Hi, the machine builders we supply keep asking for an enclosed belt-driven linear axis that they can bolt into handling and pick-and-place machines. I want it in our 150 mm body width with 1350 mm of stroke, about 300 a year. It lies level, indoors, next to machines that throw dust and dry chips. It must move 25 kg at 5 m/s², back and forth all shift, and repeat within 0.1 mm. Gear it for 80 mm of travel per motor turn, so 4 m/s at 3000 rpm. Keep everything, motor and sockets included, inside 2100 long, 210 wide and 100 high, and under 30 kg.

The customers' side is fixed. Their beds have M6 threads in two rows 136 apart: eleven pairs at 150 pitch, then one more pair 50 further on. Their load plates take M8 screws at 40 and 65 either side of the middle, in two rows 136 apart, with an 8 mm dowel in the middle of each row. The motor is the usual 750 W, 220 V servo with an 80 mm flange: 2.4 N m rated, 7.2 peak, 112 long. Its drive and the emergency stop live in their cabinet. The drive side is on the right, seen from the motor end, but we'll want a left-hand version later without starting again. They need lower limit, home and upper limit as 24 V NPN signals on one eight-pole M12 connector, and they want to shift the limits on site. Greasing must need no dismantling, and a new belt must go in with the drive end left on.

We have our own mills, lathes, saws, grinding and sheet-metal work, and regular suppliers for castings, extrusions, mouldings, gears, rubber, springs, plating and anodising. Can you work out a design?

## Design

**What the motor has to move**

I allow 3 kg for the carriage, so 28 kg moves with the load. Rotor and pulleys add the equivalent of up to 2 kg. At 5 m/s² that takes 30 × 5 = 150 N. At 80 mm a turn the motor gives 2.4 × 2π / 0.08 = 188 N rated and 565 N peak. With about 5% lost in the belts, 179 N of the rated thrust arrives. That leaves some 29 N for wipers, seals and guides, and their drag needs measuring.

A full stroke at 5 m/s² is half acceleration and half braking, and peaks at √(5 × 1.35) = 2.6 m/s. The gearing allows 4 m/s, but reaching it inside this stroke takes 4² / 1.35 = 12 m/s², so only in bursts on peak torque.

**80 mm a turn, inside 210 mm of width**

The simplest drive puts the motor straight on the drive shaft with a pulley of 80 mm circumference. In 5 mm pitch that is 16 teeth, with a groove bottom only 10.0 from the axis. The keyway of a 17 mm shaft reaches 10.8, so it would break through. The motor would also stand out sideways: 75 to the far edge, 41 for half the drive block and 112 of motor make 228.

So I use a 24-tooth drive pulley, 120 mm a turn, and reduce 24:36 from the motor with a short belt. The motor then folds back beyond the drive block, lying crosswise. Its flange is 38 from the centreline and its rear ends at 74 on the other side, just inside the body's 75. The short belt is a stock 370 long and 20 wide, at 109.6 between centres. The motor slides in slots, 3 toward slack and 2 toward tight, and clamps against a tapped steel plate.

**The main belt**

It is 30 wide, polyurethane with steel cords, open-ended. I pretension each span to 600 N, just above the 565 N peak thrust, so neither span goes slack wherever the carriage stands. Only 35 N is to spare, so the tension must be set by measurement. The pulleys then see at most 2 × 600 + 565 = 1765 N. On the drive shaft two 6202 bearings share that, about 880 N each. The short belt pulls the other way from beyond the near bearing, so it relieves that one and adds to the far one.

Each belt end lies in two grooved plates, six teeth each, under steel holders. The worst tension, 600 + 565 = 1165 N, spreads over twelve teeth at 97 N each. The drive and reduction pulleys are keyed and also clamped endwise by a screw and washer at each end of the shaft, because play in a key would go straight into the 0.1 mm repeatability. The motor pulley has a key and two set screws.

The idler turns on two 6001 bearings in a fork that slides on the body's floor. Two M5 screws through the far end plate draw it back, and two more lock it down. It has 6.5 of take-up and 2.5 of let-off.

**Body and guides**

At 300 a year, some 500 m of profile, an extrusion pays. It gives the trough, the ledges and a slot for M3 nuts in one section. In steel the body alone would pass the 30 kg limit, so it is 6063 aluminium. An extrusion isn't straight enough for rails, so base, rail seats, top and ends are routed afterwards. The milled ends also set the drive shaft square to the rails.

A single rail would sit where the belt runs. Two size 15 rails, 75 apart, leave the middle free and turn an off-centre load into a simple couple: 245 N on one screw row, 68 out, makes 245 × 68 / 75 = 222 N up and down. One rail lies against a milled shoulder. The other has 0.5 of room and is tightened once the slide has drawn it into line.

Both end plates are located by two 4 mm dowels, 121 apart. Two round holes would often refuse to go on, so each plate has one reamed hole and one slot pointing at it.

**Closing a slot that the carriage runs through**

Bellows that fold to a tenth of their length would need 150 mm at each end and would make the axis longer. I use a fixed stainless strip instead, 112 wide and 0.3 thick, clamped at both ends and held down by magnet strips in the body's lips. Inside the carriage it rises 8.5 over rollers, passes over the table's web and is pressed down again. Bent to a 100 mm radius it sees 190,000 × 0.3 / 200 = 285 MPa, while hard-rolled 301 yields near 1000. But every pass bends it up and down again, so its fatigue life has still to be shown by a running test.

The table is two load bars joined by a 6 mm web. Its corners are notched, because the strip is already falling where it leaves the lift rollers. Two dowels place the table on the slide. In the web they too meet one reamed hole and one slot, since with two round holes some tables would need fitting by hand. Moulded ramps close the carriage's ends and hold the press rollers and felt wipers. A thin steel cover lies on magnets, 1 mm below the six pads that take the load plate.

**Making it**

Plates, drive block, slide, table and fork are milled from 6061: several faces in each must agree closely, and 300 a year is few for casting tools. The drive block's two bearing seats are bored in one pass. Pulleys are turned from toothed bar, and the drive shaft and idler axle are turned and then ground. Sensor brackets, strip clamps and the thin covers are laser-cut stainless. Only the ramps, at 600 a year, get a mould, since they are all ribs and thin walls.

**Sensors and cables**

Nothing that moves has a cable. Three slotted optical sensors stand on brackets along the nut slot, and one flag on the table trips them all. Their leads run along the wall, through a rebate under the drive end plate, to the M12 socket on the far side. Motor power and encoder plug straight into the motor. An earth strap joins its case to the body.

**Assembly and service**

Magnet strips and slot nuts go into the body first, then the rails, then the slide with its four blocks, run on from the end. The idler and far plate follow, then the complete drive end. The belt is pushed in at the lower window of the drive end plate. A round chamber, 47 in diameter about the 43 mm flanges, turns it round the pulley and out at the upper window. A new belt goes in the same way. Motor, short belt and cover come next, then table, strip and sensors. Two grease nipples on the table's side feed all four blocks through drilled galleries.

**Check against the brief**

- Stroke 1350: met, with 8 more at each end before the buffers.
- 25 kg at 5 m/s², all shift: to be tested. The sums give 150 N against 179 N, before drag.
- 80 mm a turn, 4 m/s at 3000 rpm: met as gearing; at 5 m/s² the stroke allows 2.6 m/s.
- Repeatability 0.1 mm: to be tested.
- Size: width and height met, at 1868 × 183 × 89 over belt cover and sockets. The length is to be checked again with the shock absorbers named below.
- Mass under 30 kg: 25 to 27 kg by estimate without those absorbers, to be weighed with them.
- Bed, load plate, motor and M12 connector: met. The body has M6 clearance holes in rows 136 apart, eleven pairs at 150 and one 50 further. The table has M8 at 40 and 65 and an 8 mm dowel hole in each row, also 136 apart. The motor plate takes the 80 mm flange, and the eight-pole socket the three NPN signals.
- Drive side on the right: met, the belt housing lies there.
- Greasing and belt change: met.
- Dust and dry chips: to be tested. The strip closes the body, but the optical sensors stand in the open. If chips block them, they need hoods.
- Left-hand version: met in part. Block, shaft, pulleys and belt cover carry over, the cover turned upside down. The motor plate needs a mirrored version, and the M12 socket, which sits where the left-hand belt housing would go, must change sides and needs new threads in the drive end plate. The earth strap and the leads' spare loop must move too.
- Limits moved on site: missed at the lower end. The upper one slides inward freely, the lower one only 50, and the home sensor beside it has to be moved first. Before release these two sensors need longer leads. How long, and where the spare length lies and is held, clear of the bed's screws and the flag, has still to be worked out.

That last point matters. As set, the limits trip 3.5 and 6.5 before the buffers, while braking at peak thrust from 2.6 m/s takes 30 × 2.6² / (2 × 565) = 0.18 m. The buffers absorb about 45 J, the rated load at 1.8 m/s. With the limits as set, a faster runaway would therefore strike hard at either end, and a load torn loose there could hurt someone. A safe stop at the ends is missed so far. Before release, shock absorbers for the full 4 m/s, 30 × 4² / 2 = 240 J plus the motor's push, must replace the buffers at each end. Their stroke, and the force that it puts on slide and end plates, have to be worked out. They add weight and length: whether they fit between rails and strip, and within the 30 − 27 = 3 kg and 2100 − 1868 = 232 mm that are left, must still be checked.

One more weak spot: the load is more than 20 times the rotor's inertia, so the servo must be tuned softly. Whether the motor's maker permits that ratio must be asked before release; if not, it needs a rotor of higher inertia. Two changes are not in the model yet: it still has the short sensor leads with no room for longer ones, and the buffers instead of shock absorbers.

design.py (build123d, millimetres) builds the pieces and their assembly, and ends with product, the parts list, where each made piece names the folder of its shop programs. Its other words: bodies: what moves as one, the first standing still; joins: how the copies of a body hold; joints: a tree, each at 0 in the pose drawn; flexible: thin and springy; stops: copies that meet at the end of a range; couples: gears, screws, belts and cables; cables: drawn only; order: each copy with the way it comes from, and how far; show: about six seconds of the product at work; stands: false if it is held, hung or bolted down; mounted: what a wall, door or bench holds; bends: pressed aside as the other moves; carries: the load of its use; yearly: how many are made in a year; spec: the ratings, loads, sizes and flows of such a product; drives: what moves each axis; tools: tool points with their payload. Part 1 of 3:

FILE: design.py
"""Enclosed belt-driven linear axis: 150 wide, 1350 stroke, 80 lead, 750 W servo folded back on the right."""
import math

from build123d import *


# ---------------------------------------------------------------- standard parts
PITCH = {3: 0.5, 4: 0.7, 5: 0.8, 6: 1.0, 8: 1.25}
CORE = {3: 2.5, 4: 3.3, 5: 4.2, 6: 5.0, 8: 6.8}
CLEAR = {3: 3.4, 4: 4.5, 5: 5.5, 6: 6.6}
CAP_HEAD = {3: 5.5, 4: 7, 5: 8.5, 6: 10}
BUTTON_HEAD = {3: 5.7, 4: 7.6, 6: 10.5}
COUNTERBORE = {4: (7.5, 4.5), 5: (10, 5.5), 6: (11, 6.5)}  # diameter, depth
SINK = 2.24  # ISO 10642 head over thread size
LEAD_IN = 0.5

# ---------------------------------------------------------------- body
STROKE, HOME_X = 1350, 134
BODY_L, BODY_W, BODY_H = 1655, 150, 61.5
LEDGE_H, LEDGE_EDGE, UPPER_W = 40.5, 1, 118
BAND_DEPTH, LOWER_BAND, UPPER_BAND = 0.5, (14, 29), (44, 51.5)
NUT_SLOT_Z, NUT_SLOT_MOUTH, NUT_SLOT_H, NUT_SLOT_LIP, NUT_SLOT_DEPTH = 56, 3.4, 5.7, 2, 5.2  # takes ISO 4032 M3 nuts
TROUGH_W, TROUGH_TOP, MOUTH_W, LIP_T, WALL = 112, 51, 92, 4, 2.2
FLOOR_Z, FLOOR_W, SEAT_Z, SHOULDER_Z = 12, 59, 14, 16
RELIEF_W, RELIEF_H = 30, 2  # under the floor, so that the body stands on two lands
DUCT_Y, DUCT_Z = (46, 62), (3, 12)  # a hollow on each side, inboard of the mounting bolts
MAGNET_Y, MAGNET_W, MAGNET_T, MAGNET_GROOVE_W, MAGNET_DEPTH = 50.2, 4, 1.5, 4.4, 1.6
MOUNT_Y, MOUNT_FIRST, MOUNT_PITCH, MOUNT_COUNT, MOUNT_LAST = 68, 50, 150, 11, 50
MOUNT_XS = [MOUNT_FIRST + i * MOUNT_PITCH for i in range(MOUNT_COUNT)]
MOUNT_XS.append(MOUNT_XS[-1] + MOUNT_LAST)
NOTCH_W, NOTCH_Y, NOTCH_Z = 15, 67.5, LOWER_BAND[1]
END_SCREWS = [(s * MOUNT_Y, z) for s in (-1, 1) for z in (19, 34)]  # M5
END_DOWELS = [(s * 60.5, 26.5) for s in (-1, 1)]  # 4 m6
END_THREAD, DOWEL_DEPTH = 15.5, 6.5
EARTH_STUD, EARTH_THREAD = (28, 67, LEDGE_H), 8.5  # M4, on the far ledge
LUG_T, LUG_L, LUG_BARREL, SERRATED_T = 0.8, 12, 4.4, 0.5

# ---------------------------------------------------------------- guides: size 15 low profile rails and ball blocks
RAIL_Y, RAIL_X, RAIL_L, RAIL_W, RAIL_H = 37.5, 8, 1580, 15, 12.5
RAIL_PITCH, RAIL_END, RAIL_SINK, RAIL_SLACK = 60, 10, 5.3, 0.5
RAIL_HOLES = list(range(RAIL_END, RAIL_L, RAIL_PITCH))
GUIDE_X, GUIDE_W, GUIDE_H, GUIDE_L, GUIDE_STEEL_L, GUIDE_HOLES = 54, 34, 24, 56.8, 39.8, 26
GUIDES = [(sx * GUIDE_X, sy * RAIL_Y) for sx in (-1, 1) for sy in (-1, 1)]
GUIDE_PATTERN = [(a * GUIDE_HOLES / 2, b * GUIDE_HOLES / 2) for a in (-1, 1) for b in (-1, 1)]
GUIDE_SCREWS = [(x + a, y + b) for x, y in GUIDES for a, b in GUIDE_PATTERN]
OUTER_GUIDE_SCREWS = [(x, y) for x, y in GUIDE_SCREWS if abs(y) > RAIL_Y]
INNER_GUIDE_SCREWS = [(x, y) for x, y in GUIDE_SCREWS if abs(y) < RAIL_Y]  # sunk, under the belt's clamps
# Each of two nipples on the table's far side feeds a pair of blocks: in through the table, down a rib, and across the slide to their top ports
GUIDE_PORT, GREASE_D, GREASE_RING, GREASE_SEAT = 23, 2.5, (2.5, 1.5), (6, 1.15)  # O-ring: bore, cord; its seat: diameter, depth
GREASE_XS = [s * (GUIDE_X - GUIDE_PORT) for s in (-1, 1)]
GREASE_PORTS = [(x, s * RAIL_Y) for x in GREASE_XS for s in (-1, 1)]
GALLERY_D, GALLERY_Z, GALLERY_PLUG_L = 5, 4, 8  # drilled from both sides, and shut by bonded pins
NIPPLE_Z, NIPPLE_THREAD, NIPPLE_SHANK = 3.2, 6, 4.5  # M4

# ---------------------------------------------------------------- belts and pulleys: 5M
BELT_PITCH, CORD, BELT_BACK, BELT_TOOTH = 5, 0.57, 1.7, 1.8  # CORD: pitch line above the pulley's tips
SMALL_TEETH, LARGE_TEETH = 24, 36
GROOVE_DEPTH, GROOVE_MOUTH, GROOVE_ROOT, ROOT_R, TIP_R, TIP_STOCK = 2.15, 3.4, 2.8, 1.4, 0.5, 0.15
MAIN_BELT_W, SHORT_BELT_W, SHORT_BELT_L, BELT_PLAY = 30, 20, 370, 2
SMALL_R, LARGE_R = (n * BELT_PITCH / math.tau for n in (SMALL_TEETH, LARGE_TEETH))
SHAFT_X, SHAFT_Z, CENTRES = -51.5, 36, 1660
IDLER_X = SHAFT_X + CENTRES
MAIN_BELT_L = 2 * CENTRES + SMALL_TEETH * BELT_PITCH
FLANGE_D, FLANGE_T, SPIGOT_D, LIP_D, LIP_H = 43, 1.5, 31, 33, 0.5  # the lip is rolled over the flange
MAIN_FACE, SHORT_FACE = MAIN_BELT_W + BELT_PLAY, SHORT_BELT_W + BELT_PLAY
MAIN_HALF, SHORT_HALF = (face / 2 + FLANGE_T + LIP_H for face in (MAIN_FACE, SHORT_FACE))
SHORT_BELT_Y = 65
SET_SCREW_Z = -2

# ---------------------------------------------------------------- end plates and cover strip
FAR_PLATE_T, DRIVE_PLATE_T = 12, 14
DOWEL_SLOT_L, DOWEL_SLOT_W = 6, 4.05  # each pair of dowels meets a hole and a slot that points at it: one places the joint, the other keeps it level
FAR_PLATE_SEATS, DRIVE_PLATE_SEATS = END_DOWELS, END_DOWELS[::-1]  # hole, slot; each hole is on the reference rail's side
NUT_GATE_L = 6  # the sensor nuts enter their slot here
STRIP_W, STRIP_T = 112, 0.3
STRIP_CLAMP_W, STRIP_CLAMP_T, STRIP_SCREW_Y, STRIP_THREAD = 12, 1.5, 37.5, 7.5
STRIP_CLAMP_XS = (-DRIVE_PLATE_T / 2, BODY_L + FAR_PLATE_T / 2)
STRIP_SLOT_L = 7
STRIP_RISE, STRIP_BEND_R, STRIP_ANGLE = 8.5, 100, 10  # its way through the carriage
STRIP_ARC = STRIP_BEND_R + STRIP_T / 2
STRIP_SLOPE_L = (STRIP_RISE - 2 * STRIP_ARC * (1 - math.cos(math.radians(STRIP_ANGLE)))) / math.sin(math.radians(STRIP_ANGLE))
STRIP_RUN = 2 * STRIP_ARC * math.sin(math.radians(STRIP_ANGLE)) + STRIP_SLOPE_L * math.cos(math.radians(STRIP_ANGLE))
BELT_WINDOW_W, BELT_WINDOW_H = 35, 8
BELT_WINDOW_ZS = (18, 55)  # a belt's end that is pushed in below and comes back above meets no step
CHANNEL_Y, CHANNEL_H, CHANNEL_DEPTH = 56, 12, 7  # a rebate along the drive end plate's foot: the sensor leads cross in it, and their plugs pass
SOCKET_X, SOCKET_Z, SOCKET_D, SOCKET_FLAT, SOCKET_BACK = -32, 26, 12, 5.4, 14  # M12 x 1, rear-mounted, clocked by its flat
SOCKET_PLATE_T, SOCKET_SCREWS, SOCKET_SCREW_THREAD = 2, [(-5.5, 7), (-5.5, 26.5)], 7.5  # M3, in the drive end plate's far side

# ---------------------------------------------------------------- drive block, side housing and motor
DRIVE_LOW, DRIVE_H, EDGE = 1, 80, 3
DRIVE_Z = DRIVE_LOW + DRIVE_H / 2
BLOCK_L, BLOCK_W = 76, 82
# From the drive shaft's axis: x along the body, y up
REAR = -DRIVE_PLATE_T - SHAFT_X
BOTTOM, TOP = DRIVE_LOW - SHAFT_Z, DRIVE_LOW + DRIVE_H - SHAFT_Z
POCKET_H, POCKET_W, POCKET_R = 46, 42, 6.5  # the drive pulley goes in here, its flanges clear of the round corners
CHAMBER_D = POCKET_H + 1  # the pocket ends in a round chamber, which turns a belt's end about the pulley
BLOCK_SCREWS = [(s * 29, z) for s in (-1, 1) for z in (19, 52)]  # M6
BLOCK_DOWELS = [(s * 29, SHAFT_Z) for s in (-1, 1)]  # 4 m6
BLOCK_SEATS = BLOCK_DOWELS[::-1]  # their hole and slot in the drive end plate
SIDE_SCREWS = [(x, y) for x in (-28, 28) for y in (-27, 32)]  # M6, on both sides for either hand
SIDE_DOWEL = (0, 32)
BLOCK_THREAD, SIDE_THREAD = 15, 13
BLANK_T, BLANK_RIM, BLANK_SCREWS = 1.5, 7, (SIDE_SCREWS[0], SIDE_SCREWS[-1])  # guards the shaft's free end
DRIVE_BEARING = (15, 35, 11)  # 6202: bore, outside, width
BEARING_SEAT, FLOAT = 25, 0.5  # the located bearing's inner face, from the middle; the other bearing's room to slide
BORE_RING_35 = (37, 1.6, 1.5)  # DIN 472: groove diameter, groove width, ring thickness
HOUSING_L, PLATE_T, PAD_T, PAD_END = 187, 12, 3, -57.5
FRONT = REAR - HOUSING_L
HOUSING_REAR = REAR - 0.5  # plate and cover stand off the end plate, so that only their spigot and dowels place them
SPIGOT_BORE = 29
COVER_DEPTH, COVER_WALL, COVER_R, COVER_BOSS, COVER_THREAD = 40, 3, 6.5, 9.3, 15
COVER_ROWS = (BOTTOM + 5.5, TOP - 5.5)
COVER_SCREWS = [(x, y) for x in (-63, -46) for y in COVER_ROWS]  # M4 from behind, between motor and block
COVER_DOWELS, COVER_DOWEL_HOLE = [(-52.5, y) for y in COVER_ROWS], 4.3  # fast in the plate, free in the cover
MOTOR_AT = (-109.5, DRIVE_Z - SHAFT_Z)  # set by the 370 belt
MOTOR_SQUARE, MOTOR_L, MOTOR_FLANGE_T, MOTOR_FLAT, MOTOR_CAP_L = 80, 112, 8, 52, 19
MOTOR_PILOT_D, MOTOR_PILOT_H, MOTOR_CIRCLE, MOTOR_SHAFT_D, MOTOR_SHAFT_L = 70, 3, 90, 19, 35  # 80 mm servo flange
MOTOR_SCREWS = [(a * MOTOR_CIRCLE / math.sqrt(8), b * MOTOR_CIRCLE / math.sqrt(8)) for a in (-1, 1) for b in (-1, 1)]
ROTOR_D, ROTOR_Z, WINDING_R = 44, (-72, -26), 30
ENCODER_D, ENCODER_Z, ENCODER_SHAFT_D = 46, (-107, -98), 8
POWER_SOCKET, ENCODER_SOCKET = (12.5, MOTOR_SQUARE / 2 + 3, -71), (-10.5, MOTOR_SQUARE / 2 + 1.5, -102.5)  # middle of each one's sole
POWER_PITCH, POWER_PIN_D, POWER_CELL = 3.5, 1.2, (2.7, 3.2, 6.5)  # U, V, W and earth, each in a cell of its own
EARTH_PIN, EARTH_SEAT, MOTOR_EARTH = (POWER_SOCKET[0] + 1.5 * POWER_PITCH, *POWER_SOCKET[1:]), 36, (MOTOR_SQUARE / 2, -21, -84)
MOTOR_FACE = BLOCK_W / 2 - PAD_T
MOTOR_TRAVEL, MOTOR_SLOT_SHIFT = 5, 0.5  # the motor slides 3 to slacken its belt and 2 to tighten it
NUT_PLATE_W, NUT_PLATE_T, NUT_PLATE_HOLE, NUT_PLATE_R, NUT_POCKET_DEPTH, NUT_POCKET_PLAY = 72, 5, 50, 4, 5.5, 0.6
JOURNAL_D = DRIVE_BEARING[0] + 0.01  # m5
SEAT_D, SLIP = 17, 0.02  # drive pulley's bore; what comes off a shaft for a keyed hub
JOURNAL_END = BEARING_SEAT + DRIVE_BEARING[2]
FREE_SEAT, FREE_END = FLOAT - BEARING_SEAT, FLOAT - JOURNAL_END
DRAW = 1  # each shoulder and end of the shaft stops this short, so that its end screws clamp both pulleys
SHAFT_ENDS = (FREE_END + DRAW, SHORT_BELT_Y + SHORT_FACE / 2 - DRAW)
KEYS = {"drive": (5, 28, 3), "reduction": (5, 18, 3), "motor": (6, 25, 3.5)}  # DIN 6885 A: width, length, depth in the shaft
MOTOR_KEY_Z, REDUCTION_KEY_Z, SHAFT_THREAD = 21, SHORT_BELT_Y - 0.5, 14
SPACER_D, END_WASHER_T = 21, 4
END_PLAY = 0.2  # for each spacer or shaft that is only shut in
PULLEY_SPACER_L = -FREE_SEAT - MAIN_HALF
HUB_SPACER_L = SHORT_BELT_Y - SHORT_FACE / 2 - JOURNAL_END

# ---------------------------------------------------------------- idler and buffers
IDLER_BEARING, IDLER_SEAT = (12, 28, 8), 9  # 6001
IDLER_BORE = IDLER_BEARING[1] - 0.02  # N7: the outer rings turn under the load; circlips and spacers locate them
BORE_RING_28, SHAFT_RING_12 = (29.4, 1.3, 1.2), (11.5, 1.1, 1)  # DIN 472, DIN 471
AXLE_L, AXLE_SPACER_D, CENTRE_HOLE = 64, 16.5, 3
FORK_W, FORK_GAP, FORK_H, FORK_X, FORK_FOOT_X, FORK_FOOT_H = 58.4, 40, 36, (-12, 39), 19, 8
AXLE_SPACER_L = FORK_GAP / 2 - IDLER_SEAT - IDLER_BEARING[2] - END_PLAY
TENSION_Y, TENSION_THREAD = (FORK_W + FORK_GAP) / 4, 20
LOCK_X, LOCK_Y, TAKE_UP, LET_OFF = 31.5, 10, 6.5, 2.5  # pretension and the belt's tolerance use 2.4 of the take-up; a tooth of belt is 2.5
LOCK_SLOT = (LOCK_X - TAKE_UP, LOCK_X + LET_OFF)
LOCK_SCREWS = [(IDLER_X + LOCK_X, s * LOCK_Y) for s in (-1, 1)]
BUFFER_D, BUFFER_L, BUFFER_STUD = 20, 20, 10  # each may be squeezed to half its length
BUFFER_SPOTS = [(s * 40.5, 48) for s in (-1, 1)]  # in line with the slide's ribs, above the guide blocks
POST_AF, POST_LS, POST_THREAD = 10, (23, 60), 12  # M6 hexagon spacers carry the blow into the end plates; 8 of overtravel at each end

# ---------------------------------------------------------------- carriage
TABLE_L, TABLE_Z, TABLE_TOP, PAD_H, LID_T = 148, BODY_H + 1, 81, 2, 1
TABLE_H = TABLE_TOP - TABLE_Z
DECK_H = TABLE_H - PAD_H
PAD_Y, PAD_EDGE, PAD_PLAY = 60, 0.8, 0.4
PADS = [(-TABLE_L / 2, -27.5), (-13, 13), (27.5, TABLE_L / 2)]
TABLE_HOLE_Y, TABLE_HOLE_XS, TABLE_THREAD, TABLE_DOWEL_D, TABLE_DOWEL_DEPTH = 68, (-65, -40, 40, 65), 12, 8, 10
BAR_Y, WEB_L, WEB_T, WEB_R, WEB_ROOT = 57.2, 92, 6, 6.5, 2
WEB_NOTCH_X, WEB_NOTCH_Y, WEB_NOTCH_R = 38, 48, 3.2  # the web's corners end short of the lift rollers, clear of the strip's falling edges
EAR_L, EAR_Y, EAR_T, EAR_SCREW = 12, 68, 4, (6.5, 62.5)  # the ramps sit on these
LID_MAGNETS = [(sx * (PADS[1][1] + PADS[2][0]) / 2, sy * 64) for sx in (-1, 1) for sy in (-1, 1)]
LID_MAGNET_D, LID_MAGNET_T = 6, 2
PRY_W, PRY_Y, PRY_DEPTH = 11, 69, 3  # for a fingernail, under the cover's two far tabs
SLIDE_Z = SEAT_Z + GUIDE_H
SLIDE_L, SLIDE_W, SLIDE_T, RIB_Y, KEEL_H, KEEL_X = 166, 109, 8, (29, 44), 10, 30
SLIDE_H = TABLE_Z - SLIDE_Z
KEEL_Y = RAIL_Y - GUIDE_W / 2  # its sides are the shoulders that set all four blocks parallel
TABLE_SCREWS = [(x, s * sum(RIB_Y) / 2) for x in (-23, 23) for s in (-1, 1)]  # M6
TABLE_DOWELS = [(0, s * sum(RIB_Y) / 2) for s in (-1, 1)]
RIB_THREAD = 12
RIB_DOWEL_DEPTH, WEB_DOWEL_DEPTH, WEB_PILOT = 8.5, 4, 0.6  # blind in both, so that no dowel can creep up to the strip
GRIP_TEETH, GRIP_W, GRIP_H, GRIP_GROOVE_D, GRIP_GROOVE_DEPTH = 6, 55, 8.5, 3, 2.1
GRIP_L = GRIP_TEETH * BELT_PITCH
GRIP_XS = [s * n * BELT_PITCH for s in (-1, 1) for n in (3.5, 13.5)]  # two clamps, 12 teeth, on each end of the belt; a lift roller lies between them
GRIP_SCREWS = [(x, y) for x in (-7.5, 7.5) for y in (-23, 23)]  # M4
HOLDER_T, HOLDER_CHANNEL, HOLDER_DEPTH = 5, MAIN_BELT_W + 0.8, 1.4  # squeezes the belt's back by 0.3
ROLLER_L, ROLLER_BORE, ROLLER_PLAY, PIN_D, PIN_L, PIN_SEAT_W = 24, 4.1, 0.5, 4, 86, 4.1
LIFT_X, LIFT_Y, LIFT_D, WINDOW_X = 40, 16, 13, 31
LIFT_Z = BODY_H + STRIP_RISE - LIFT_D / 2
PRESS_X, PRESS_Y, PRESS_D = LIFT_X + STRIP_RUN, 26, 9
PRESS_Z = BODY_H + STRIP_T + PRESS_D / 2
RAMP_L, RAMP_FLAT, RAMP_NOSE_H, RAMP_TAPER, RAMP_CORNER, RAMP_EDGE, RAMP_ROOT, RAMP_RELIEF = 44, 3, 9.5, 20, 8, 1, 0.5, 4
RAMP_WALL, RAMP_RIB, RAMP_DRAFT, RAMP_BOSS_D, RAMP_THROAT, INSERT_HOLE = 2, 1.1, 1, 7.5, 2.4, 6.6
RAMP_RIB_Z, STAKE_W, STAKE_H = 0.5, 1.8, 1
WIPER_W, WIPER_H, WIPER_T, WIPER_SQUEEZE = 108, 8, 4, 0.2  # felt behind each nose, which sweeps the strip ahead of the rollers
WIPER_X = TABLE_L / 2 + RAMP_L - RAMP_WALL - 0.1 - WIPER_T
BUFFER_XS = (POST_LS[0], BODY_L - POST_LS[1])  # their seats
TRAVEL = (BUFFER_XS[0] + BUFFER_L + SLIDE_L / 2 - HOME_X, BUFFER_XS[1] - BUFFER_L - SLIDE_L / 2 - HOME_X)

# ---------------------------------------------------------------- sensors
SENSORS = [(125, -1), (147.5, 1), (1497, 1)]  # lower limit, home, upper limit: x of the beam, and the way that the plug points
SENSOR_Y, SHELF_Z, SHELF_Y = -76, 46, -83
BRACKET_X, BRACKET_T, BRACKET_R, BRACKET_TOP, BRACKET_SCREW_XS = (-11, 41), 1.5, 1.5, 61, (-6.5, 36.5)
SENSOR_W, SENSOR_SLOT, SENSOR_H, SENSOR_TAB_T, SENSOR_PLUG_X = 13.6, 5, 15.5, 2.5, (11, 20)
SENSOR_SCREWS = [(-7, s * 3.5) for s in (-1, 1)]
SENSOR_NUT_L, SENSOR_NUT_W, SENSOR_NUT_T, SPRING_WASHER = 14, 8, 3, (3.1, 6.2, 0.8)  # DIN 127 B 3
TIE_X, TIE_Y, TIE_HOLE, TIE_W, TIE_T = 35.5, -71.5, 7, 2.5, 0.9  # a cable tie through this hole holds the lead on the bracket
LEAD_D, LEAD_PITCH, LEAD_BEND, LEAD_Y = 2.4, 2.5, 7.5, -78.5
CLIP_X, CLIP_W = 6, 8  # holds the three leads to the wall
LOOP_X, LOOP_Y = -84, 48.5  # their spare length lies beside the drive block
FLAG_T, FLAG_X, FLAG_BLADE_X, FLAG_ZS = 2, (-17.5, 11.5), -4.5, (54, 63, 73)
FLAG_SCREWS, FLAG_THREAD = [(-12.5, 68), (7, 68)], 6

ON = (Align.CENTER, Align.CENTER, Align.MIN)
UNDER = (Align.CENTER, Align.CENTER, Align.MAX)


# ================================================================ features that several pieces share
def outline(corners):
    """A face from corners (x, y) or (x, y, radius)."""
    with BuildSketch(mode=Mode.PRIVATE) as face:
        with BuildLine():
            Polyline(*[c[:2] for c in corners], close=True)
        make_face()
        for radius in {c[2] for c in corners if len(c) > 2}:
            spots = [Vector(c[:2]) for c in corners if c[2:] == (radius,)]
            fillet([v for v in face.vertices() if any((Vector(v) - s).length < 1e-6 for s in spots)], radius)
    return face.sketch


def both_sides(half):
    """Corners given for x > 0, and their mirror image."""
    return half + [(-c[0], *c[1:]) for c in reversed(half)]


def rectangle(x0, x1, y0, y1, *radius):
    return [(x0, y0, *radius), (x1, y0, *radius), (x1, y1, *radius), (x0, y1, *radius)]


def prism(corners, z0, z1, mode=Mode.ADD, plane=Plane.XY):
    extrude(plane.offset(z0) * outline(corners), z1 - z0, dir=plane.z_dir, mode=mode)


def turned(corners, mode=Mode.ADD):
    """Revolves corners (radius, z) about z."""
    revolve(Plane.XZ * outline(corners), Axis.Z, mode=mode)


def facing(normal, points):
    """Locations on a face that looks along normal."""
    return Locations(*[Plane(p, z_dir=normal).location for p in points])


def drilled(d, depth):
    Cylinder(d / 2, depth, align=UNDER, mode=Mode.SUBTRACT)


def countersunk(d):
    Cone(0, d / 2, d / 2, align=UNDER, mode=Mode.SUBTRACT)


def tapped(size, depth):
    """A blind thread; the core hole runs two pitches further."""
    drilled(size, depth)
    drilled(CORE[size], depth + 2 * PITCH[size])


def reamed(d, depth, pilot=1):
    """A blind H7 hole with its lead-in; the pilot hole runs further."""
    drilled(d, depth)
    drilled(d - 0.2, depth + pilot)
    countersunk(d + 2 * LEAD_IN)


def dowel_seats(hole_at, slot_at, z, way, depth=DOWEL_DEPTH, pilot=1, turn=0):
    """A reamed hole and a slot, along x or turned from it, with their lead-ins, in the face at z that looks up (way 1) or down (way -1)."""
    with facing((0, 0, way), [(*hole_at, z)]):
        reamed(4, depth, pilot)
    inward = Plane((*slot_at, z), x_dir=(1, 0, 0), z_dir=(0, 0, -way))
    with BuildSketch(inward, mode=Mode.PRIVATE) as slot:
        SlotOverall(DOWEL_SLOT_L, DOWEL_SLOT_W, rotation=turn)
    extrude(slot.sketch, depth, mode=Mode.SUBTRACT)
    with BuildSketch(inward, mode=Mode.PRIVATE) as mouth:
        SlotOverall(DOWEL_SLOT_L + 2 * LEAD_IN, DOWEL_SLOT_W + 2 * LEAD_IN, rotation=turn)
    extrude(mouth.sketch, LEAD_IN, taper=45, mode=Mode.SUBTRACT)


def counterbored(size, depth):
    drilled(CLEAR[size], depth)
    drilled(*COUNTERBORE[size])


def sleeve_section(bore, outside, z0, z1, edge=0.3):
    a, b = bore / 2, outside / 2
    return [(a + edge, z0), (b - edge, z0), (b, z0 + edge), (b, z1 - edge), (b - edge, z1), (a + edge, z1), (a, z1 - edge), (a, z0 + edge)]


def sleeve(bore, outside, length, edge=0.3):
    with BuildPart() as p:
        turned(sleeve_section(bore, outside, 0, length, edge))
    return p.part


# ================================================================ body and its ends
def body_section(stock=0.0):
    """Corners (y, z) of the extrusion; stock is what the die leaves on the base, the rail seats, the top and its grooves."""
    side, wall, slot = BODY_W / 2, UPPER_W / 2, NUT_SLOT_Z
    lip, back = wall - NUT_SLOT_LIP, wall - NUT_SLOT_DEPTH
    shoulder, groove, top = RAIL_Y + RAIL_W / 2 - stock, MAGNET_GROOVE_W / 2 - stock, BODY_H + stock
    return both_sides([
        (RELIEF_W / 2, RELIEF_H), (RELIEF_W / 2 + RELIEF_H + stock, -stock), (side - 0.5 - stock, -stock), (side, 0.5),
        (side, LOWER_BAND[0]), (side - BAND_DEPTH, LOWER_BAND[0]), (side - BAND_DEPTH, LOWER_BAND[1]), (side, LOWER_BAND[1]),
        (side, LEDGE_H - LEDGE_EDGE), (side - LEDGE_EDGE, LEDGE_H), (wall, LEDGE_H),
        (wall, UPPER_BAND[0]), (wall - BAND_DEPTH, UPPER_BAND[0]), (wall - BAND_DEPTH, UPPER_BAND[1]), (wall, UPPER_BAND[1]),
        (wall, slot - NUT_SLOT_MOUTH / 2), (lip, slot - NUT_SLOT_MOUTH / 2), (lip, slot - NUT_SLOT_H / 2), (back, slot - NUT_SLOT_H / 2),
        (back, slot + NUT_SLOT_H / 2), (lip, slot + NUT_SLOT_H / 2), (lip, slot + NUT_SLOT_MOUTH / 2), (wall, slot + NUT_SLOT_MOUTH / 2),
        (wall, BODY_H - 0.5), (wall - 0.5 - stock, top),
        (MAGNET_Y + groove, top), (MAGNET_Y + groove, top - MAGNET_DEPTH), (MAGNET_Y - groove, top - MAGNET_DEPTH), (MAGNET_Y - groove, top),
        (MOUTH_W / 2 + 0.5 + stock, top), (MOUTH_W / 2, BODY_H - 0.5), (MOUTH_W / 2, BODY_H - LIP_T, 1), (back - WALL, BODY_H - LIP_T, 2), (back - WALL, TROUGH_TOP, 1),
        (TROUGH_W / 2, TROUGH_TOP, 1), (TROUGH_W / 2, SHOULDER_Z, 2), (shoulder, SHOULDER_Z), (shoulder, SEAT_Z + stock),
        (FLOOR_W / 2, SEAT_Z + stock), (FLOOR_W / 2, FLOOR_Z)])


DUCTS = [rectangle(s * DUCT_Y[0], s * DUCT_Y[1], *DUCT_Z, 1.5) for s in (-1, 1)]


def make_body():
    with BuildPart() as p:
        prism(body_section(), 0, BODY_L, plane=Plane.YZ)
        for duct in DUCTS:
            prism(duct, 0, BODY_L, Mode.SUBTRACT, Plane.YZ)
        # The near rail lies against its shoulder; the other has room to be set from it
        prism(rectangle(0, BODY_L, RAIL_Y, RAIL_Y + RAIL_W / 2 + RAIL_SLACK), SEAT_Z, SHOULDER_Z, Mode.SUBTRACT)
        with BuildSketch(Plane.XY.offset(NOTCH_Z)):
            with Locations([(x, s * (NOTCH_Y + NOTCH_W / 2)) for x in MOUNT_XS for s in (-1, 1)]):
                SlotCenterToCenter(NOTCH_W, NOTCH_W, rotation=90)
        extrude(amount=LEDGE_H - NOTCH_Z, mode=Mode.SUBTRACT)
        with Locations([(x, s * MOUNT_Y, NOTCH_Z) for x in MOUNT_XS for s in (-1, 1)]):
            drilled(CLEAR[6], NOTCH_Z)
        with Locations([(RAIL_X + x, s * RAIL_Y, SEAT_Z) for x in RAIL_HOLES for s in (-1, 1)]):
            drilled(4, SEAT_Z)
        with Locations([(x, y, FLOOR_Z) for x, y in LOCK_SCREWS]):
            drilled(5, FLOOR_Z)
        with Locations(EARTH_STUD):
            tapped(4, EARTH_THREAD)
        for x, way in ((0, -1), (BODY_L, 1)):
            with facing((way, 0, 0), [(x, y, z) for y, z in END_SCREWS]):
                tapped(5, END_THREAD)
            with facing((way, 0, 0), [(x, y, z) for y, z in END_DOWELS]):
                reamed(4, DOWEL_DEPTH + 1, pilot=0)
    return p.part


END_PLATE = both_sides([(BODY_W / 2, 0), (BODY_W / 2, LEDGE_H - LEDGE_EDGE), (BODY_W / 2 - LEDGE_EDGE, LEDGE_H),
                        (UPPER_W / 2, LEDGE_H), (UPPER_W / 2, BODY_H - 0.5), (UPPER_W / 2 - 0.5, BODY_H)])


def end_plate(thickness, strip_screws_at, seats):
    """What both end plates share. They lie on the face that meets the body; x runs across it and y up."""
    prism(END_PLATE, 0, thickness)
    with Locations([(y, z, thickness) for y, z in END_SCREWS]):
        counterbored(5, thickness)
    with Locations([(y, z, thickness) for y, z in BUFFER_SPOTS]):
        drilled(6, thickness)
    dowel_seats(*seats, 0, -1)
    with facing((0, 1, 0), [(s * STRIP_SCREW_Y, BODY_H, strip_screws_at) for s in (-1, 1)]):
        tapped(3, STRIP_THREAD)


def nut_gate(side):
    back = side * (UPPER_W / 2 - NUT_SLOT_DEPTH)
    low, high = NUT_SLOT_Z - NUT_SLOT_H / 2, NUT_SLOT_Z + NUT_SLOT_H / 2
    return [(back, low, 1.6), (back + side * 10, low), (back + side * 10, high), (back, high, 1.6)]


def make_far_end_plate():
    with BuildPart() as p:
        end_plate(FAR_PLATE_T, FAR_PLATE_T / 2, FAR_PLATE_SEATS)
        with Locations([(s * TENSION_Y, SHAFT_Z, FAR_PLATE_T) for s in (-1, 1)]):
            counterbored(5, FAR_PLATE_T)
        for side in (-1, 1):
            prism(nut_gate(side), 0, NUT_GATE_L, Mode.SUBTRACT)
    return p.part


BELT_WINDOWS = [rectangle(-BELT_WINDOW_W / 2, BELT_WINDOW_W / 2, z - BELT_WINDOW_H / 2, z + BELT_WINDOW_H / 2, 2.6) for z in BELT_WINDOW_ZS]
CABLE_CHANNEL = rectangle(-CHANNEL_Y, BODY_W / 2 + 5, -4, CHANNEL_H, 3.2)


def make_drive_end_plate():
    with BuildPart() as p:
        end_plate(DRIVE_PLATE_T, DRIVE_PLATE_T / 2, DRIVE_PLATE_SEATS)
        for window in BELT_WINDOWS:
            prism(window, 0, DRIVE_PLATE_T, Mode.SUBTRACT)
        with facing((0, 0, -1), [(y, z, 0) for y, z in BLOCK_SCREWS]):
            counterbored(6, DRIVE_PLATE_T)
        dowel_seats(*BLOCK_SEATS, DRIVE_PLATE_T, 1)
        prism(CABLE_CHANNEL, DRIVE_PLATE_T - CHANNEL_DEPTH, DRIVE_PLATE_T, Mode.SUBTRACT)
        with facing((-1, 0, 0), [(-BODY_W / 2, z, -x) for x, z in SOCKET_SCREWS]):
            tapped(3, SOCKET_SCREW_THREAD)
    return p.part


SOCKET_PLATE = rectangle(SOCKET_X - SOCKET_D, -1, 2, SOCKET_Z + SOCKET_D, 2)
SOCKET_HOLE_R, SOCKET_HOLE_FLAT = SOCKET_D / 2 + 0.1, SOCKET_FLAT + 0.1


def make_socket_plate():
    """Holds the sensor socket clear of the drive block and of the machine's bed."""
    with BuildPart() as p:
        prism(SOCKET_PLATE, 0, SOCKET_PLATE_T)
        with BuildSketch():
            with Locations((SOCKET_X, SOCKET_Z)):
                Circle(SOCKET_HOLE_R)
            with Locations((SOCKET_X + SOCKET_HOLE_FLAT, SOCKET_Z)):
                Rectangle(SOCKET_D, SOCKET_D, align=(Align.MIN, Align.CENTER), mode=Mode.SUBTRACT)
            with Locations(SOCKET_SCREWS):
                Circle(CLEAR[3] / 2)
        extrude(amount=SOCKET_PLATE_T, mode=Mode.SUBTRACT)
    return p.part


STRIP_ENDS = (STRIP_CLAMP_XS[0] - STRIP_CLAMP_W / 2, STRIP_CLAMP_XS[1] + STRIP_CLAMP_W / 2)


def make_cover_strip():
    """Flat when free."""
    with BuildPart() as p:
        with BuildSketch(Plane.XZ):
            with BuildLine():
                for z in (0, STRIP_T):
                    spot = Line((STRIP_ENDS[0], z), (HOME_X - PRESS_X, z))
                    for way, flat in ((1, 2 * LIFT_X), (-1, STRIP_ENDS[1] - HOME_X - PRESS_X)):
                        for turn, run in ((way, STRIP_SLOPE_L), (-way, flat)):
                            spot = JernArc(spot @ 1, spot % 1, STRIP_ARC + turn * (STRIP_T / 2 - z), turn * STRIP_ANGLE)
                            spot = Line(spot @ 1, spot @ 1 + (spot % 1) * run)
                for x in STRIP_ENDS:
                    Line((x, 0), (x, STRIP_T))
            make_face()
        extrude(amount=STRIP_W / 2, both=True)
        with BuildSketch():
            with Locations([(STRIP_CLAMP_XS[0], s * STRIP_SCREW_Y) for s in (-1, 1)]):
                Circle(CLEAR[3] / 2)
            with Locations([(STRIP_CLAMP_XS[1], s * STRIP_SCREW_Y) for s in (-1, 1)]):
                SlotOverall(STRIP_SLOT_L, CLEAR[3])
        extrude(amount=STRIP_T, mode=Mode.SUBTRACT)
    return p.part


STRIP_CLAMP = rectangle(-STRIP_CLAMP_W / 2, STRIP_CLAMP_W / 2, -STRIP_W / 2, STRIP_W / 2, 0.5)


def make_strip_clamp():
    with BuildPart() as p:
        prism(STRIP_CLAMP, 0, STRIP_CLAMP_T)
        with Locations([(0, s * STRIP_SCREW_Y, STRIP_CLAMP_T) for s in (-1, 1)]):
            drilled(CLEAR[3], STRIP_CLAMP_T)
    return p.part


# ================================================================ drive block and side housing; z is the drive shaft's axis
def housing_outline(front, rear=REAR):
    return [(rear, BOTTOM), (rear, TOP), (front + EDGE, TOP), (front, TOP - EDGE), (front, BOTTOM + EDGE), (front + EDGE, BOTTOM)]


PULLEY_POCKET = rectangle(-POCKET_H / 2, POCKET_H / 2, -POCKET_W / 2, POCKET_W / 2, POCKET_R)


def make_drive_block():
    bore, (groove_d, groove_w, _) = DRIVE_BEARING[1], BORE_RING_35
    with BuildPart() as p:
        prism(housing_outline(REAR - BLOCK_L), -BLOCK_W / 2, BLOCK_W / 2)
        prism(PULLEY_POCKET, 0, REAR, Mode.SUBTRACT, Plane.YZ)
        Cylinder(CHAMBER_D / 2, POCKET_W, mode=Mode.SUBTRACT)
        Cylinder(bore / 2, BLOCK_W, mode=Mode.SUBTRACT)
        for side in (-1, 1):
            with Locations([(0, 0, side * z) for z in (BEARING_SEAT - groove_w / 2, JOURNAL_END + groove_w / 2)]):
                Cylinder(groove_d / 2, groove_w, mode=Mode.SUBTRACT)
            with facing((0, 0, side), [(0, 0, side * BLOCK_W / 2)]):
                countersunk(bore + 2 * LEAD_IN)
            with facing((0, 0, side), [(x, y, side * BLOCK_W / 2) for x, y in SIDE_SCREWS]):
                tapped(6, SIDE_THREAD)
            with facing((0, 0, side), [(*SIDE_DOWEL, side * BLOCK_W / 2)]):
                reamed(4, DOWEL_DEPTH)
        with facing((1, 0, 0), [(REAR, z - SHAFT_Z, y) for y, z in BLOCK_SCREWS]):
            tapped(6, BLOCK_THREAD)
        with facing((1, 0, 0), [(REAR, z - SHAFT_Z, y) for y, z in BLOCK_DOWELS]):
            reamed(4, DOWEL_DEPTH)
    return p.part


BEARING_COVER = rectangle(*[screw[i] + s * BLANK_RIM for i in (0, 1) for s, screw in zip((-1, 1), BLANK_SCREWS)], 3)


def make_bearing_cover():
    with BuildPart() as p:
        prism(BEARING_COVER, 0, BLANK_T)
        with Locations([(x, y, BLANK_T) for x, y in BLANK_SCREWS]):
            drilled(CLEAR[6], BLANK_T)
    return p.part


MOTOR_SLOT = (MOTOR_AT[0] + MOTOR_SLOT_SHIFT, MOTOR_AT[1])
NUT_POCKET = rectangle(*[MOTOR_SLOT[0] + s * (NUT_PLATE_W + NUT_POCKET_PLAY + MOTOR_TRAVEL) / 2 for s in (-1, 1)],
                       *[MOTOR_SLOT[1] + s * (NUT_PLATE_W + NUT_POCKET_PLAY) / 2 for s in (-1, 1)], NUT_PLATE_R)
PLATE_SPIGOT_D, PILOT_SLOT_W = DRIVE_BEARING[1] - 0.04, MOTOR_PILOT_D + 0.1


def make_motor_plate():
    """z = 0 lies on the drive block. The spigot pilots the plate in the bearing bore."""
    with BuildPart() as p:
        prism(housing_outline(FRONT, HOUSING_REAR), -PAD_T, PLATE_T)
        prism(rectangle(PAD_END, REAR, BOTTOM, TOP), -PAD_T, 0, Mode.SUBTRACT)
        r = PLATE_SPIGOT_D / 2
        turned([(0, 0), (r, 0), (r, LEAD_IN - PAD_T), (r - LEAD_IN, -PAD_T), (0, -PAD_T)])
        with Locations((0, 0, PLATE_T)):
            drilled(SPIGOT_BORE, PLATE_T + PAD_T)
        with BuildSketch(Plane.XY.offset(-PAD_T)):
            with Locations(MOTOR_SLOT):
                SlotCenterToCenter(MOTOR_TRAVEL, PILOT_SLOT_W)
                with Locations(MOTOR_SCREWS):
                    SlotCenterToCenter(MOTOR_TRAVEL, CLEAR[5])
        extrude(amount=PLATE_T + PAD_T, mode=Mode.SUBTRACT)
        prism(NUT_POCKET, PLATE_T - NUT_POCKET_DEPTH, PLATE_T, Mode.SUBTRACT)
        with Locations([(x, y, PLATE_T) for x, y in SIDE_SCREWS]):
            counterbored(6, PLATE_T)
        with Locations([(x, y, PLATE_T) for x, y in COVER_SCREWS]):
            drilled(CLEAR[4], PLATE_T + PAD_T)
        with Locations([(x, y, PLATE_T) for x, y in COVER_DOWELS]):
            reamed(4, DOWEL_DEPTH)
        with facing((0, 0, -1), [(*SIDE_DOWEL, 0)]):
            reamed(4, DOWEL_DEPTH)
    return p.part


NUT_PLATE = rectangle(-NUT_PLATE_W / 2, NUT_PLATE_W / 2, -NUT_PLATE_W / 2, NUT_PLATE_W / 2, NUT_PLATE_R)


def make_motor_nut_plate():
    with BuildPart() as p:
        prism(NUT_PLATE, 0, NUT_PLATE_T)
        with Locations((0, 0, NUT_PLATE_T)):
            drilled(NUT_PLATE_HOLE, NUT_PLATE_T)
            with Locations(MOTOR_SCREWS):
                drilled(5, NUT_PLATE_T)
    return p.part


def cover_room():
    """The cover's hollow, with a boss for the screws in its floor and its roof."""
    x0, x1, rise = COVER_SCREWS[0][0] - 5, COVER_SCREWS[-1][0] + 5, COVER_BOSS - COVER_WALL
    low = [(FRONT + COVER_WALL, COVER_WALL, COVER_R), (x0 - rise, COVER_WALL, COVER_R), (x0, COVER_BOSS, 2),
           (x1, COVER_BOSS, 2), (x1 + rise, COVER_WALL, COVER_R), (HOUSING_REAR - COVER_WALL, COVER_WALL, COVER_R)]
    return [(x, BOTTOM + y, r) for x, y, r in low] + [(x, TOP - y, r) for x, y, r in reversed(low)]


def make_belt_cover():
    with BuildPart() as p:
        prism(housing_outline(FRONT, HOUSING_REAR), 0, COVER_DEPTH)
        chamfer([e for e in p.edges().group_by(Axis.Z)[-1] if e.center().X < HOUSING_REAR - 1], EDGE)
        prism(cover_room(), 0, COVER_DEPTH - COVER_WALL, Mode.SUBTRACT)
        with facing((0, 0, -1), [(x, y, 0) for x, y in COVER_SCREWS]):
            tapped(4, COVER_THREAD)
        with facing((0, 0, -1), [(x, y, 0) for x, y in COVER_DOWELS]):
            drilled(COVER_DOWEL_HOLE, DOWEL_DEPTH)
            countersunk(COVER_DOWEL_HOLE + 2 * LEAD_IN)
    return p.part


# ================================================================ pulleys and shafts
def tip_radius(teeth):
    return round(teeth * BELT_PITCH / math.tau - CORD, 2)


def pulley_bar(teeth):
    """Corners of extruded HTD 5M pulley stock, whose tips are turned to size."""
    crest, root = tip_radius(teeth) + TIP_STOCK, tip_radius(teeth) - GROOVE_DEPTH
    groove = [(crest, -GROOVE_MOUTH / 2, TIP_R), (root, -GROOVE_ROOT / 2, ROOT_R), (root, GROOVE_ROOT / 2, ROOT_R), (crest, GROOVE_MOUTH / 2, TIP_R)]
    turns = [math.tau * (i + 0.5) / teeth for i in range(teeth)]
    return [(x * math.cos(a) - y * math.sin(a), x * math.sin(a) + y * math.cos(a), r) for a in turns for x, y, r in groove]


def cut_teeth(teeth, face):
    """Trims a turned blank to the bar's outline."""
    prism(pulley_bar(teeth), -face, face, Mode.INTERSECT)


def flanged_section(bore, face):
    """Corners (radius, z) of a small pulley, with the lips rolled over its flanges."""
    seat, end = face / 2 + FLANGE_T, face / 2 + FLANGE_T + LIP_H
    half = [(tip_radius(SMALL_TEETH), face / 2), (SPIGOT_D / 2, face / 2), (SPIGOT_D / 2, seat), (LIP_D / 2, seat), (LIP_D / 2, end),
            (bore / 2 + LEAD_IN, end), (bore / 2, end - LEAD_IN)]
    return half + [(r, -z) for r, z in reversed(half)]


def keyway_top(bore, key):
    width, _, depth = KEYS[key]
    return bore / 2 + width - depth + 0.3


def hub_keyway(bore, key, half):
    prism(rectangle(0, keyway_top(bore, key), -KEYS[key][0] / 2, KEYS[key][0] / 2), -half, half, Mode.SUBTRACT)


def shaft_keyway(d, key, z):
    width, length, depth = KEYS[key]
    with BuildSketch(Plane.YZ.offset(d / 2 - depth), mode=Mode.PRIVATE) as slot:
        with Locations((0, z)):
            SlotOverall(length, width, rotation=90)
    extrude(slot.sketch, depth, dir=(1, 0, 0), mode=Mode.SUBTRACT)


def make_drive_pulley(section=flanged_section):
    with BuildPart() as p:
        turned(section(SEAT_D, MAIN_FACE))
        cut_teeth(SMALL_TEETH, MAIN_FACE)
        hub_keyway(SEAT_D, "drive", MAIN_HALF)
    return p.part


def make_idler_pulley(section=flanged_section):
    groove_d, groove_w, _ = BORE_RING_28
    with BuildPart() as p:
        turned(section(IDLER_BORE, MAIN_FACE))
        cut_teeth(SMALL_TEETH, MAIN_FACE)
        with Locations([(0, 0, s * (IDLER_SEAT - groove_w / 2)) for s in (-1, 1)]):
            Cylinder(groove_d / 2, groove_w, mode=Mode.SUBTRACT)
    return p.part


SET_SCREW_WAYS = [(1, 0, 0), (0, 1, 0)]  # on the key, and on the shaft


def make_motor_pulley(section=flanged_section):
    tip = tip_radius(SMALL_TEETH)
    with BuildPart() as p:
        turned(section(MOTOR_SHAFT_D, SHORT_FACE))
        cut_teeth(SMALL_TEETH, SHORT_FACE)
        hub_keyway(MOTOR_SHAFT_D, "motor", SHORT_HALF)
        for way in SET_SCREW_WAYS:
            with facing(way, [(way[0] * tip, way[1] * tip, SET_SCREW_Z)]):
                drilled(4, tip - MOTOR_SHAFT_D / 2 + 1)
    return p.part


REDUCTION_SECTION = sleeve_section(DRIVE_BEARING[0], 2 * tip_radius(LARGE_TEETH), -SHORT_FACE / 2, SHORT_FACE / 2, LEAD_IN)


def make_reduction_pulley():
    with BuildPart() as p:
        turned(REDUCTION_SECTION)
        cut_teeth(LARGE_TEETH, SHORT_FACE)
        hub_keyway(DRIVE_BEARING[0], "reduction", SHORT_FACE / 2)
    return p.part


FLANGE_BORE = SPIGOT_D + 0.4


def make_pulley_flange():
    with BuildPart() as p:
        with BuildSketch():
            Circle(FLANGE_D / 2)
            Circle(FLANGE_BORE / 2, mode=Mode.SUBTRACT)
        extrude(amount=FLANGE_T)
    return p.part

def drive_shaft_section(stock=0.0):
    """Corners (radius, z) from the floating end to the driven one; stock is left on the journals for grinding."""
    journal, seat, tail = JOURNAL_D / 2 + stock, (SEAT_D - SLIP) / 2, (DRIVE_BEARING[0] - SLIP) / 2
    z0, z1 = SHAFT_ENDS
    collar, step = SPACER_D / 2, FREE_SEAT + DRAW
    return [(journal - LEAD_IN, z0), (journal, z0 + LEAD_IN), (journal, step), (seat - 0.2, step), (seat, step + 0.2),
            (seat, MAIN_HALF), (collar - 0.2, MAIN_HALF), (collar, MAIN_HALF + 0.2),
            (collar, BEARING_SEAT - 0.2), (collar - 0.2, BEARING_SEAT), (journal, BEARING_SEAT), (journal, JOURNAL_END),
            (tail, JOURNAL_END + 1), (tail, z1 - LEAD_IN), (tail - LEAD_IN, z1)]


def make_drive_shaft():
    with BuildPart() as p:
        turned([(0, SHAFT_ENDS[0]), *drive_shaft_section(), (0, SHAFT_ENDS[1])])
        shaft_keyway(SEAT_D, "drive", 0)
        shaft_keyway(DRIVE_BEARING[0], "reduction", REDUCTION_KEY_Z)
        for way, z in zip((-1, 1), SHAFT_ENDS):
            with facing((0, 0, way), [(0, 0, z)]):
                tapped(5, SHAFT_THREAD)
    return p.part


AXLE_D = IDLER_BEARING[0] - 0.01


def make_idler_axle():
    groove_d, groove_w, _ = SHAFT_RING_12
    with BuildPart() as p:
        Cylinder(AXLE_D / 2, AXLE_L)
        chamfer(p.edges().filter_by(GeomType.CIRCLE), LEAD_IN)
        for s in (-1, 1):
            turned(rectangle(groove_d / 2, AXLE_D, s * FORK_W / 2, s * (FORK_W / 2 + groove_w)), Mode.SUBTRACT)
        with Locations((0, 0, AXLE_L / 2)):
            countersunk(CENTRE_HOLE)
    return p.part


# Bore, outside and length of the plain turned rings
PULLEY_SPACER = (SEAT_D + 0.1, SPACER_D, PULLEY_SPACER_L)
HUB_SPACER = (DRIVE_BEARING[0] + 0.1, SPACER_D, HUB_SPACER_L)
END_WASHER = (CLEAR[5], SPACER_D, END_WASHER_T)
IDLER_SPACER = (IDLER_BEARING[0] + 0.1, AXLE_SPACER_D, 2 * IDLER_SEAT)
AXLE_SPACER = (IDLER_BEARING[0] + 0.1, AXLE_SPACER_D, AXLE_SPACER_L)
LIFT_ROLLER = (ROLLER_BORE, LIFT_D, ROLLER_L)
PRESS_ROLLER = (ROLLER_BORE, PRESS_D, ROLLER_L)


def make_pulley_spacer():
    return sleeve(*PULLEY_SPACER)


def make_hub_spacer():
    return sleeve(*HUB_SPACER)


def make_end_washer():
    with BuildPart() as p:
        add(sleeve(*END_WASHER))
        with Locations((0, 0, END_WASHER_T)):
            countersunk(5 * SINK)
    return p.part


def make_idler_spacer():
    return sleeve(*IDLER_SPACER)


def make_axle_spacer():
    return sleeve(*AXLE_SPACER)


FORK = rectangle(*FORK_X, -FORK_W / 2, FORK_W / 2, 1)


def make_idler_holder():
    """A fork that slides on the body's floor; the origin lies under the axle."""
    axle_z = SHAFT_Z - FLOOR_Z
    with BuildPart() as p:
        prism(FORK, 0, FORK_H)
        prism(rectangle(*FORK_X, -FORK_GAP / 2, FORK_GAP / 2), FORK_FOOT_H, FORK_H, Mode.SUBTRACT)
        prism(fork_throat(), 0, FORK_FOOT_H, Mode.SUBTRACT)
        with BuildSketch():
            with Locations([(sum(LOCK_SLOT) / 2, s * LOCK_Y) for s in (-1, 1)]):
                SlotCenterToCenter(LOCK_SLOT[1] - LOCK_SLOT[0], CLEAR[5])
        extrude(amount=FORK_FOOT_H, mode=Mode.SUBTRACT)
        for s in (-1, 1):
            with facing((0, s, 0), [(0, s * FORK_W / 2, axle_z)]):
                drilled(IDLER_BEARING[0], FORK_W / 2)
                countersunk(IDLER_BEARING[0] + 2 * LEAD_IN)
        with facing((1, 0, 0), [(FORK_X[1], s * TENSION_Y, axle_z) for s in (-1, 1)]):
            tapped(5, TENSION_THREAD)
        with Locations((0, TENSION_Y, FORK_H)):
            drilled(4, FORK_H - axle_z)
    return p.part


def fork_throat():
    x0, y = FORK_X[0] - 15, FORK_GAP / 2
    return [(x0, -y), (FORK_FOOT_X, -y, 6.5), (FORK_FOOT_X, y, 6.5), (x0, y)]


# ================================================================ carriage
KEELS = [rectangle(s * KEEL_X, s * SLIDE_L / 2, -KEEL_Y, KEEL_Y) for s in (-1, 1)]
RIBS = [rectangle(-SLIDE_L / 2, SLIDE_L / 2, s * RIB_Y[0], s * RIB_Y[1]) for s in (-1, 1)]
SLIDE_PIN_DEPTH = TABLE_Z - LIFT_Z + PIN_D / 2


def make_slide():
    """z = 0 lies on the guide blocks. The ribs rise through the body's mouth, and their ends meet the buffers."""
    with BuildPart() as p:
        Box(SLIDE_L, SLIDE_W, SLIDE_T, align=ON)
        for keel in KEELS:
            prism(keel, -KEEL_H, 0)
        for rib in RIBS:
            prism(rib, SLIDE_T, SLIDE_H)
        with Locations([(s * LIFT_X, 0, SLIDE_H) for s in (-1, 1)]):
            Box(PIN_SEAT_W, SLIDE_W, SLIDE_PIN_DEPTH, align=UNDER, mode=Mode.SUBTRACT)
        with Locations([(x, y, SLIDE_T) for x, y in OUTER_GUIDE_SCREWS]):
            drilled(CLEAR[4], SLIDE_T)
        with Locations([(x, y, SLIDE_T) for x, y in INNER_GUIDE_SCREWS]):
            counterbored(4, SLIDE_T)
        with Locations([(at + x, y, SLIDE_T) for at in GRIP_XS for x, y in GRIP_SCREWS]):
            drilled(4, SLIDE_T)
        with Locations([(x, y, SLIDE_H) for x, y in TABLE_SCREWS]):
            tapped(6, RIB_THREAD)
        with Locations([(x, y, SLIDE_H) for x, y in TABLE_DOWELS]):
            reamed(4, RIB_DOWEL_DEPTH)
        # Grease: two cross galleries, plugged at both sides, a port from them to each block, and a riser to each in the far rib
        with Locations([(x, 0, GALLERY_Z) for x in GREASE_XS]):
            Cylinder(GALLERY_D / 2, SLIDE_W, rotation=(90, 0, 0), mode=Mode.SUBTRACT)
        with Locations([(x, y, GALLERY_Z) for x, y in GREASE_PORTS]):
            drilled(GREASE_D, GALLERY_Z)
        with Locations([(x, RAIL_Y, SLIDE_H) for x in GREASE_XS]):
            drilled(GREASE_D, SLIDE_H - GALLERY_Z)
            drilled(*GREASE_SEAT)
    return p.part


GRIP = rectangle(-GRIP_L / 2, GRIP_L / 2, -GRIP_W / 2, GRIP_W / 2, 1)
GRIP_GROOVE_XS = [(i - (GRIP_TEETH - 1) / 2) * BELT_PITCH for i in range(GRIP_TEETH)]


def make_clamp_plate():
    """Six round grooves take the teeth of a belt end."""
    r = GRIP_GROOVE_D / 2
    with BuildPart(mode=Mode.PRIVATE) as groove:
        with BuildSketch():
            SlotCenterToCenter(MAIN_BELT_W, GRIP_GROOVE_D, rotation=90)
        extrude(amount=GRIP_GROOVE_DEPTH)
        Cylinder(r, MAIN_BELT_W, rotation=(90, 0, 0))
        with Locations([(0, s * MAIN_BELT_W / 2) for s in (-1, 1)]):
            Sphere(r, rotation=(90, 0, 0))
    with BuildPart() as p:
        prism(GRIP, 0, GRIP_H)
        with Locations([(x, 0, GRIP_H - GRIP_GROOVE_DEPTH + r) for x in GRIP_GROOVE_XS]):
            add(groove.part, mode=Mode.SUBTRACT)
        with Locations([(x, y, GRIP_H) for x, y in GRIP_SCREWS]):
            drilled(CLEAR[4], GRIP_H)
    return p.part


def make_belt_holder():
    with BuildPart() as p:
        prism(GRIP, 0, HOLDER_T)
        Box(GRIP_L, HOLDER_CHANNEL, HOLDER_DEPTH, align=ON, mode=Mode.SUBTRACT)
        with Locations([(x, y, HOLDER_T) for x, y in GRIP_SCREWS]):
            drilled(CLEAR[4], HOLDER_T)
    return p.part


WEB_NOTCH = [(WEB_L / 2, WEB_NOTCH_Y), (WEB_NOTCH_X, WEB_NOTCH_Y, WEB_NOTCH_R), (WEB_NOTCH_X, BAR_Y, WEB_NOTCH_R)]


def table_outline(ear_root=3.2, web_corner=WEB_NOTCH):
    """Two bars with their ears, joined by the web."""
    end = TABLE_L / 2
    quarter = [*web_corner, (end + EAR_L, BAR_Y, 2), (end + EAR_L, EAR_Y, 2), (end, EAR_Y, ear_root), (end, BODY_W / 2)]
    return both_sides([(c[0], -c[1], *c[2:]) for c in reversed(quarter)] + quarter)


def roller_window(sx, sy):
    y0, y1 = (sy * (LIFT_Y + s * (ROLLER_L / 2 + ROLLER_PLAY)) for s in (-1, 1))
    return [(sx * WINDOW_X, y0, 3.2), (sx * (WEB_L / 2 + 8), y0), (sx * (WEB_L / 2 + 8), y1), (sx * WINDOW_X, y1, 3.2)]


PRY_RECESSES = [rectangle(x - PRY_W / 2, x + PRY_W / 2, PRY_Y, BODY_W / 2 + 7, 3.2) for x, y in LID_MAGNETS if y > 0]
TABLE_GALLERY = BODY_W / 2 - RAIL_Y + 1.5
TABLE_PIN_DEPTH, PIN_SEAT_L = LIFT_Z + PIN_D / 2 - TABLE_Z + END_PLAY, PIN_L + PIN_SEAT_W
TABLE_HOLES = [(x, s * TABLE_HOLE_Y) for x in TABLE_HOLE_XS for s in (-1, 1)]
EAR_SCREWS = [(sx * (TABLE_L / 2 + EAR_SCREW[0]), sy * EAR_SCREW[1]) for sx in (-1, 1) for sy in (-1, 1)]
MAGNET_SEAT = (LID_MAGNET_D + 0.1, LID_MAGNET_T)


def make_table():
    """The strip passes over the web, between the two bars."""
    with BuildPart() as p:
        prism(both_sides([(BODY_W / 2, 0), (BODY_W / 2, DECK_H), (BAR_Y, DECK_H), (BAR_Y, WEB_T, WEB_ROOT)]), -TABLE_L / 2, TABLE_L / 2, plane=Plane.YZ)
        prism(table_outline(), 0, DECK_H, Mode.INTERSECT)
        prism(table_outline(), 0, EAR_T)
        for s in (-1, 1):
            for x0, x1 in PADS:
                prism(rectangle(x0, x1, s * PAD_Y, s * BODY_W / 2), DECK_H, TABLE_H)
        chamfer([e for e in p.edges().group_by(Axis.Z)[-1] if abs(e.center().Y) > BODY_W / 2 - 0.1], PAD_EDGE)
        with Locations([(x, y, TABLE_H) for x, y in TABLE_HOLES]):
            tapped(8, TABLE_THREAD)
        with Locations([(0, s * TABLE_HOLE_Y, TABLE_H) for s in (-1, 1)]):
            reamed(TABLE_DOWEL_D, TABLE_DOWEL_DEPTH)
        with Locations([(x, y, DECK_H) for x, y in LID_MAGNETS]):
            drilled(*MAGNET_SEAT)
        for recess in PRY_RECESSES:
            prism(recess, DECK_H - PRY_DEPTH, DECK_H, Mode.SUBTRACT)
        for sx in (-1, 1):
            for sy in (-1, 1):
                prism(roller_window(sx, sy), 0, WEB_T, Mode.SUBTRACT)
        with BuildSketch():
            with Locations([(s * LIFT_X, 0) for s in (-1, 1)]):
                SlotOverall(PIN_SEAT_L, PIN_SEAT_W, rotation=90)
        extrude(amount=TABLE_PIN_DEPTH, mode=Mode.SUBTRACT)
        with facing((0, 1, 0), [(x, BODY_W / 2, NIPPLE_Z) for x in GREASE_XS]):
            drilled(4, NIPPLE_THREAD)
            drilled(CORE[4], TABLE_GALLERY)
        with Locations([(x, RAIL_Y, NIPPLE_Z) for x in GREASE_XS]):
            drilled(GREASE_D, NIPPLE_Z)
        with Locations([(x, y, WEB_T) for x, y in TABLE_SCREWS]):
            drilled(CLEAR[6], WEB_T)
            countersunk(6 * SINK)
        dowel_seats(*TABLE_DOWELS, 0, -1, WEB_DOWEL_DEPTH, WEB_PILOT, 90)
        with facing((0, 0, -1), [(x, y, 0) for x, y in EAR_SCREWS]):
            drilled(CLEAR[3], EAR_T)
            countersunk(3 * SINK)
        with facing((0, -1, 0), [(x, -BODY_W / 2, z - TABLE_Z) for x, z in FLAG_SCREWS]):
            tapped(3, FLAG_THREAD)
    return p.part
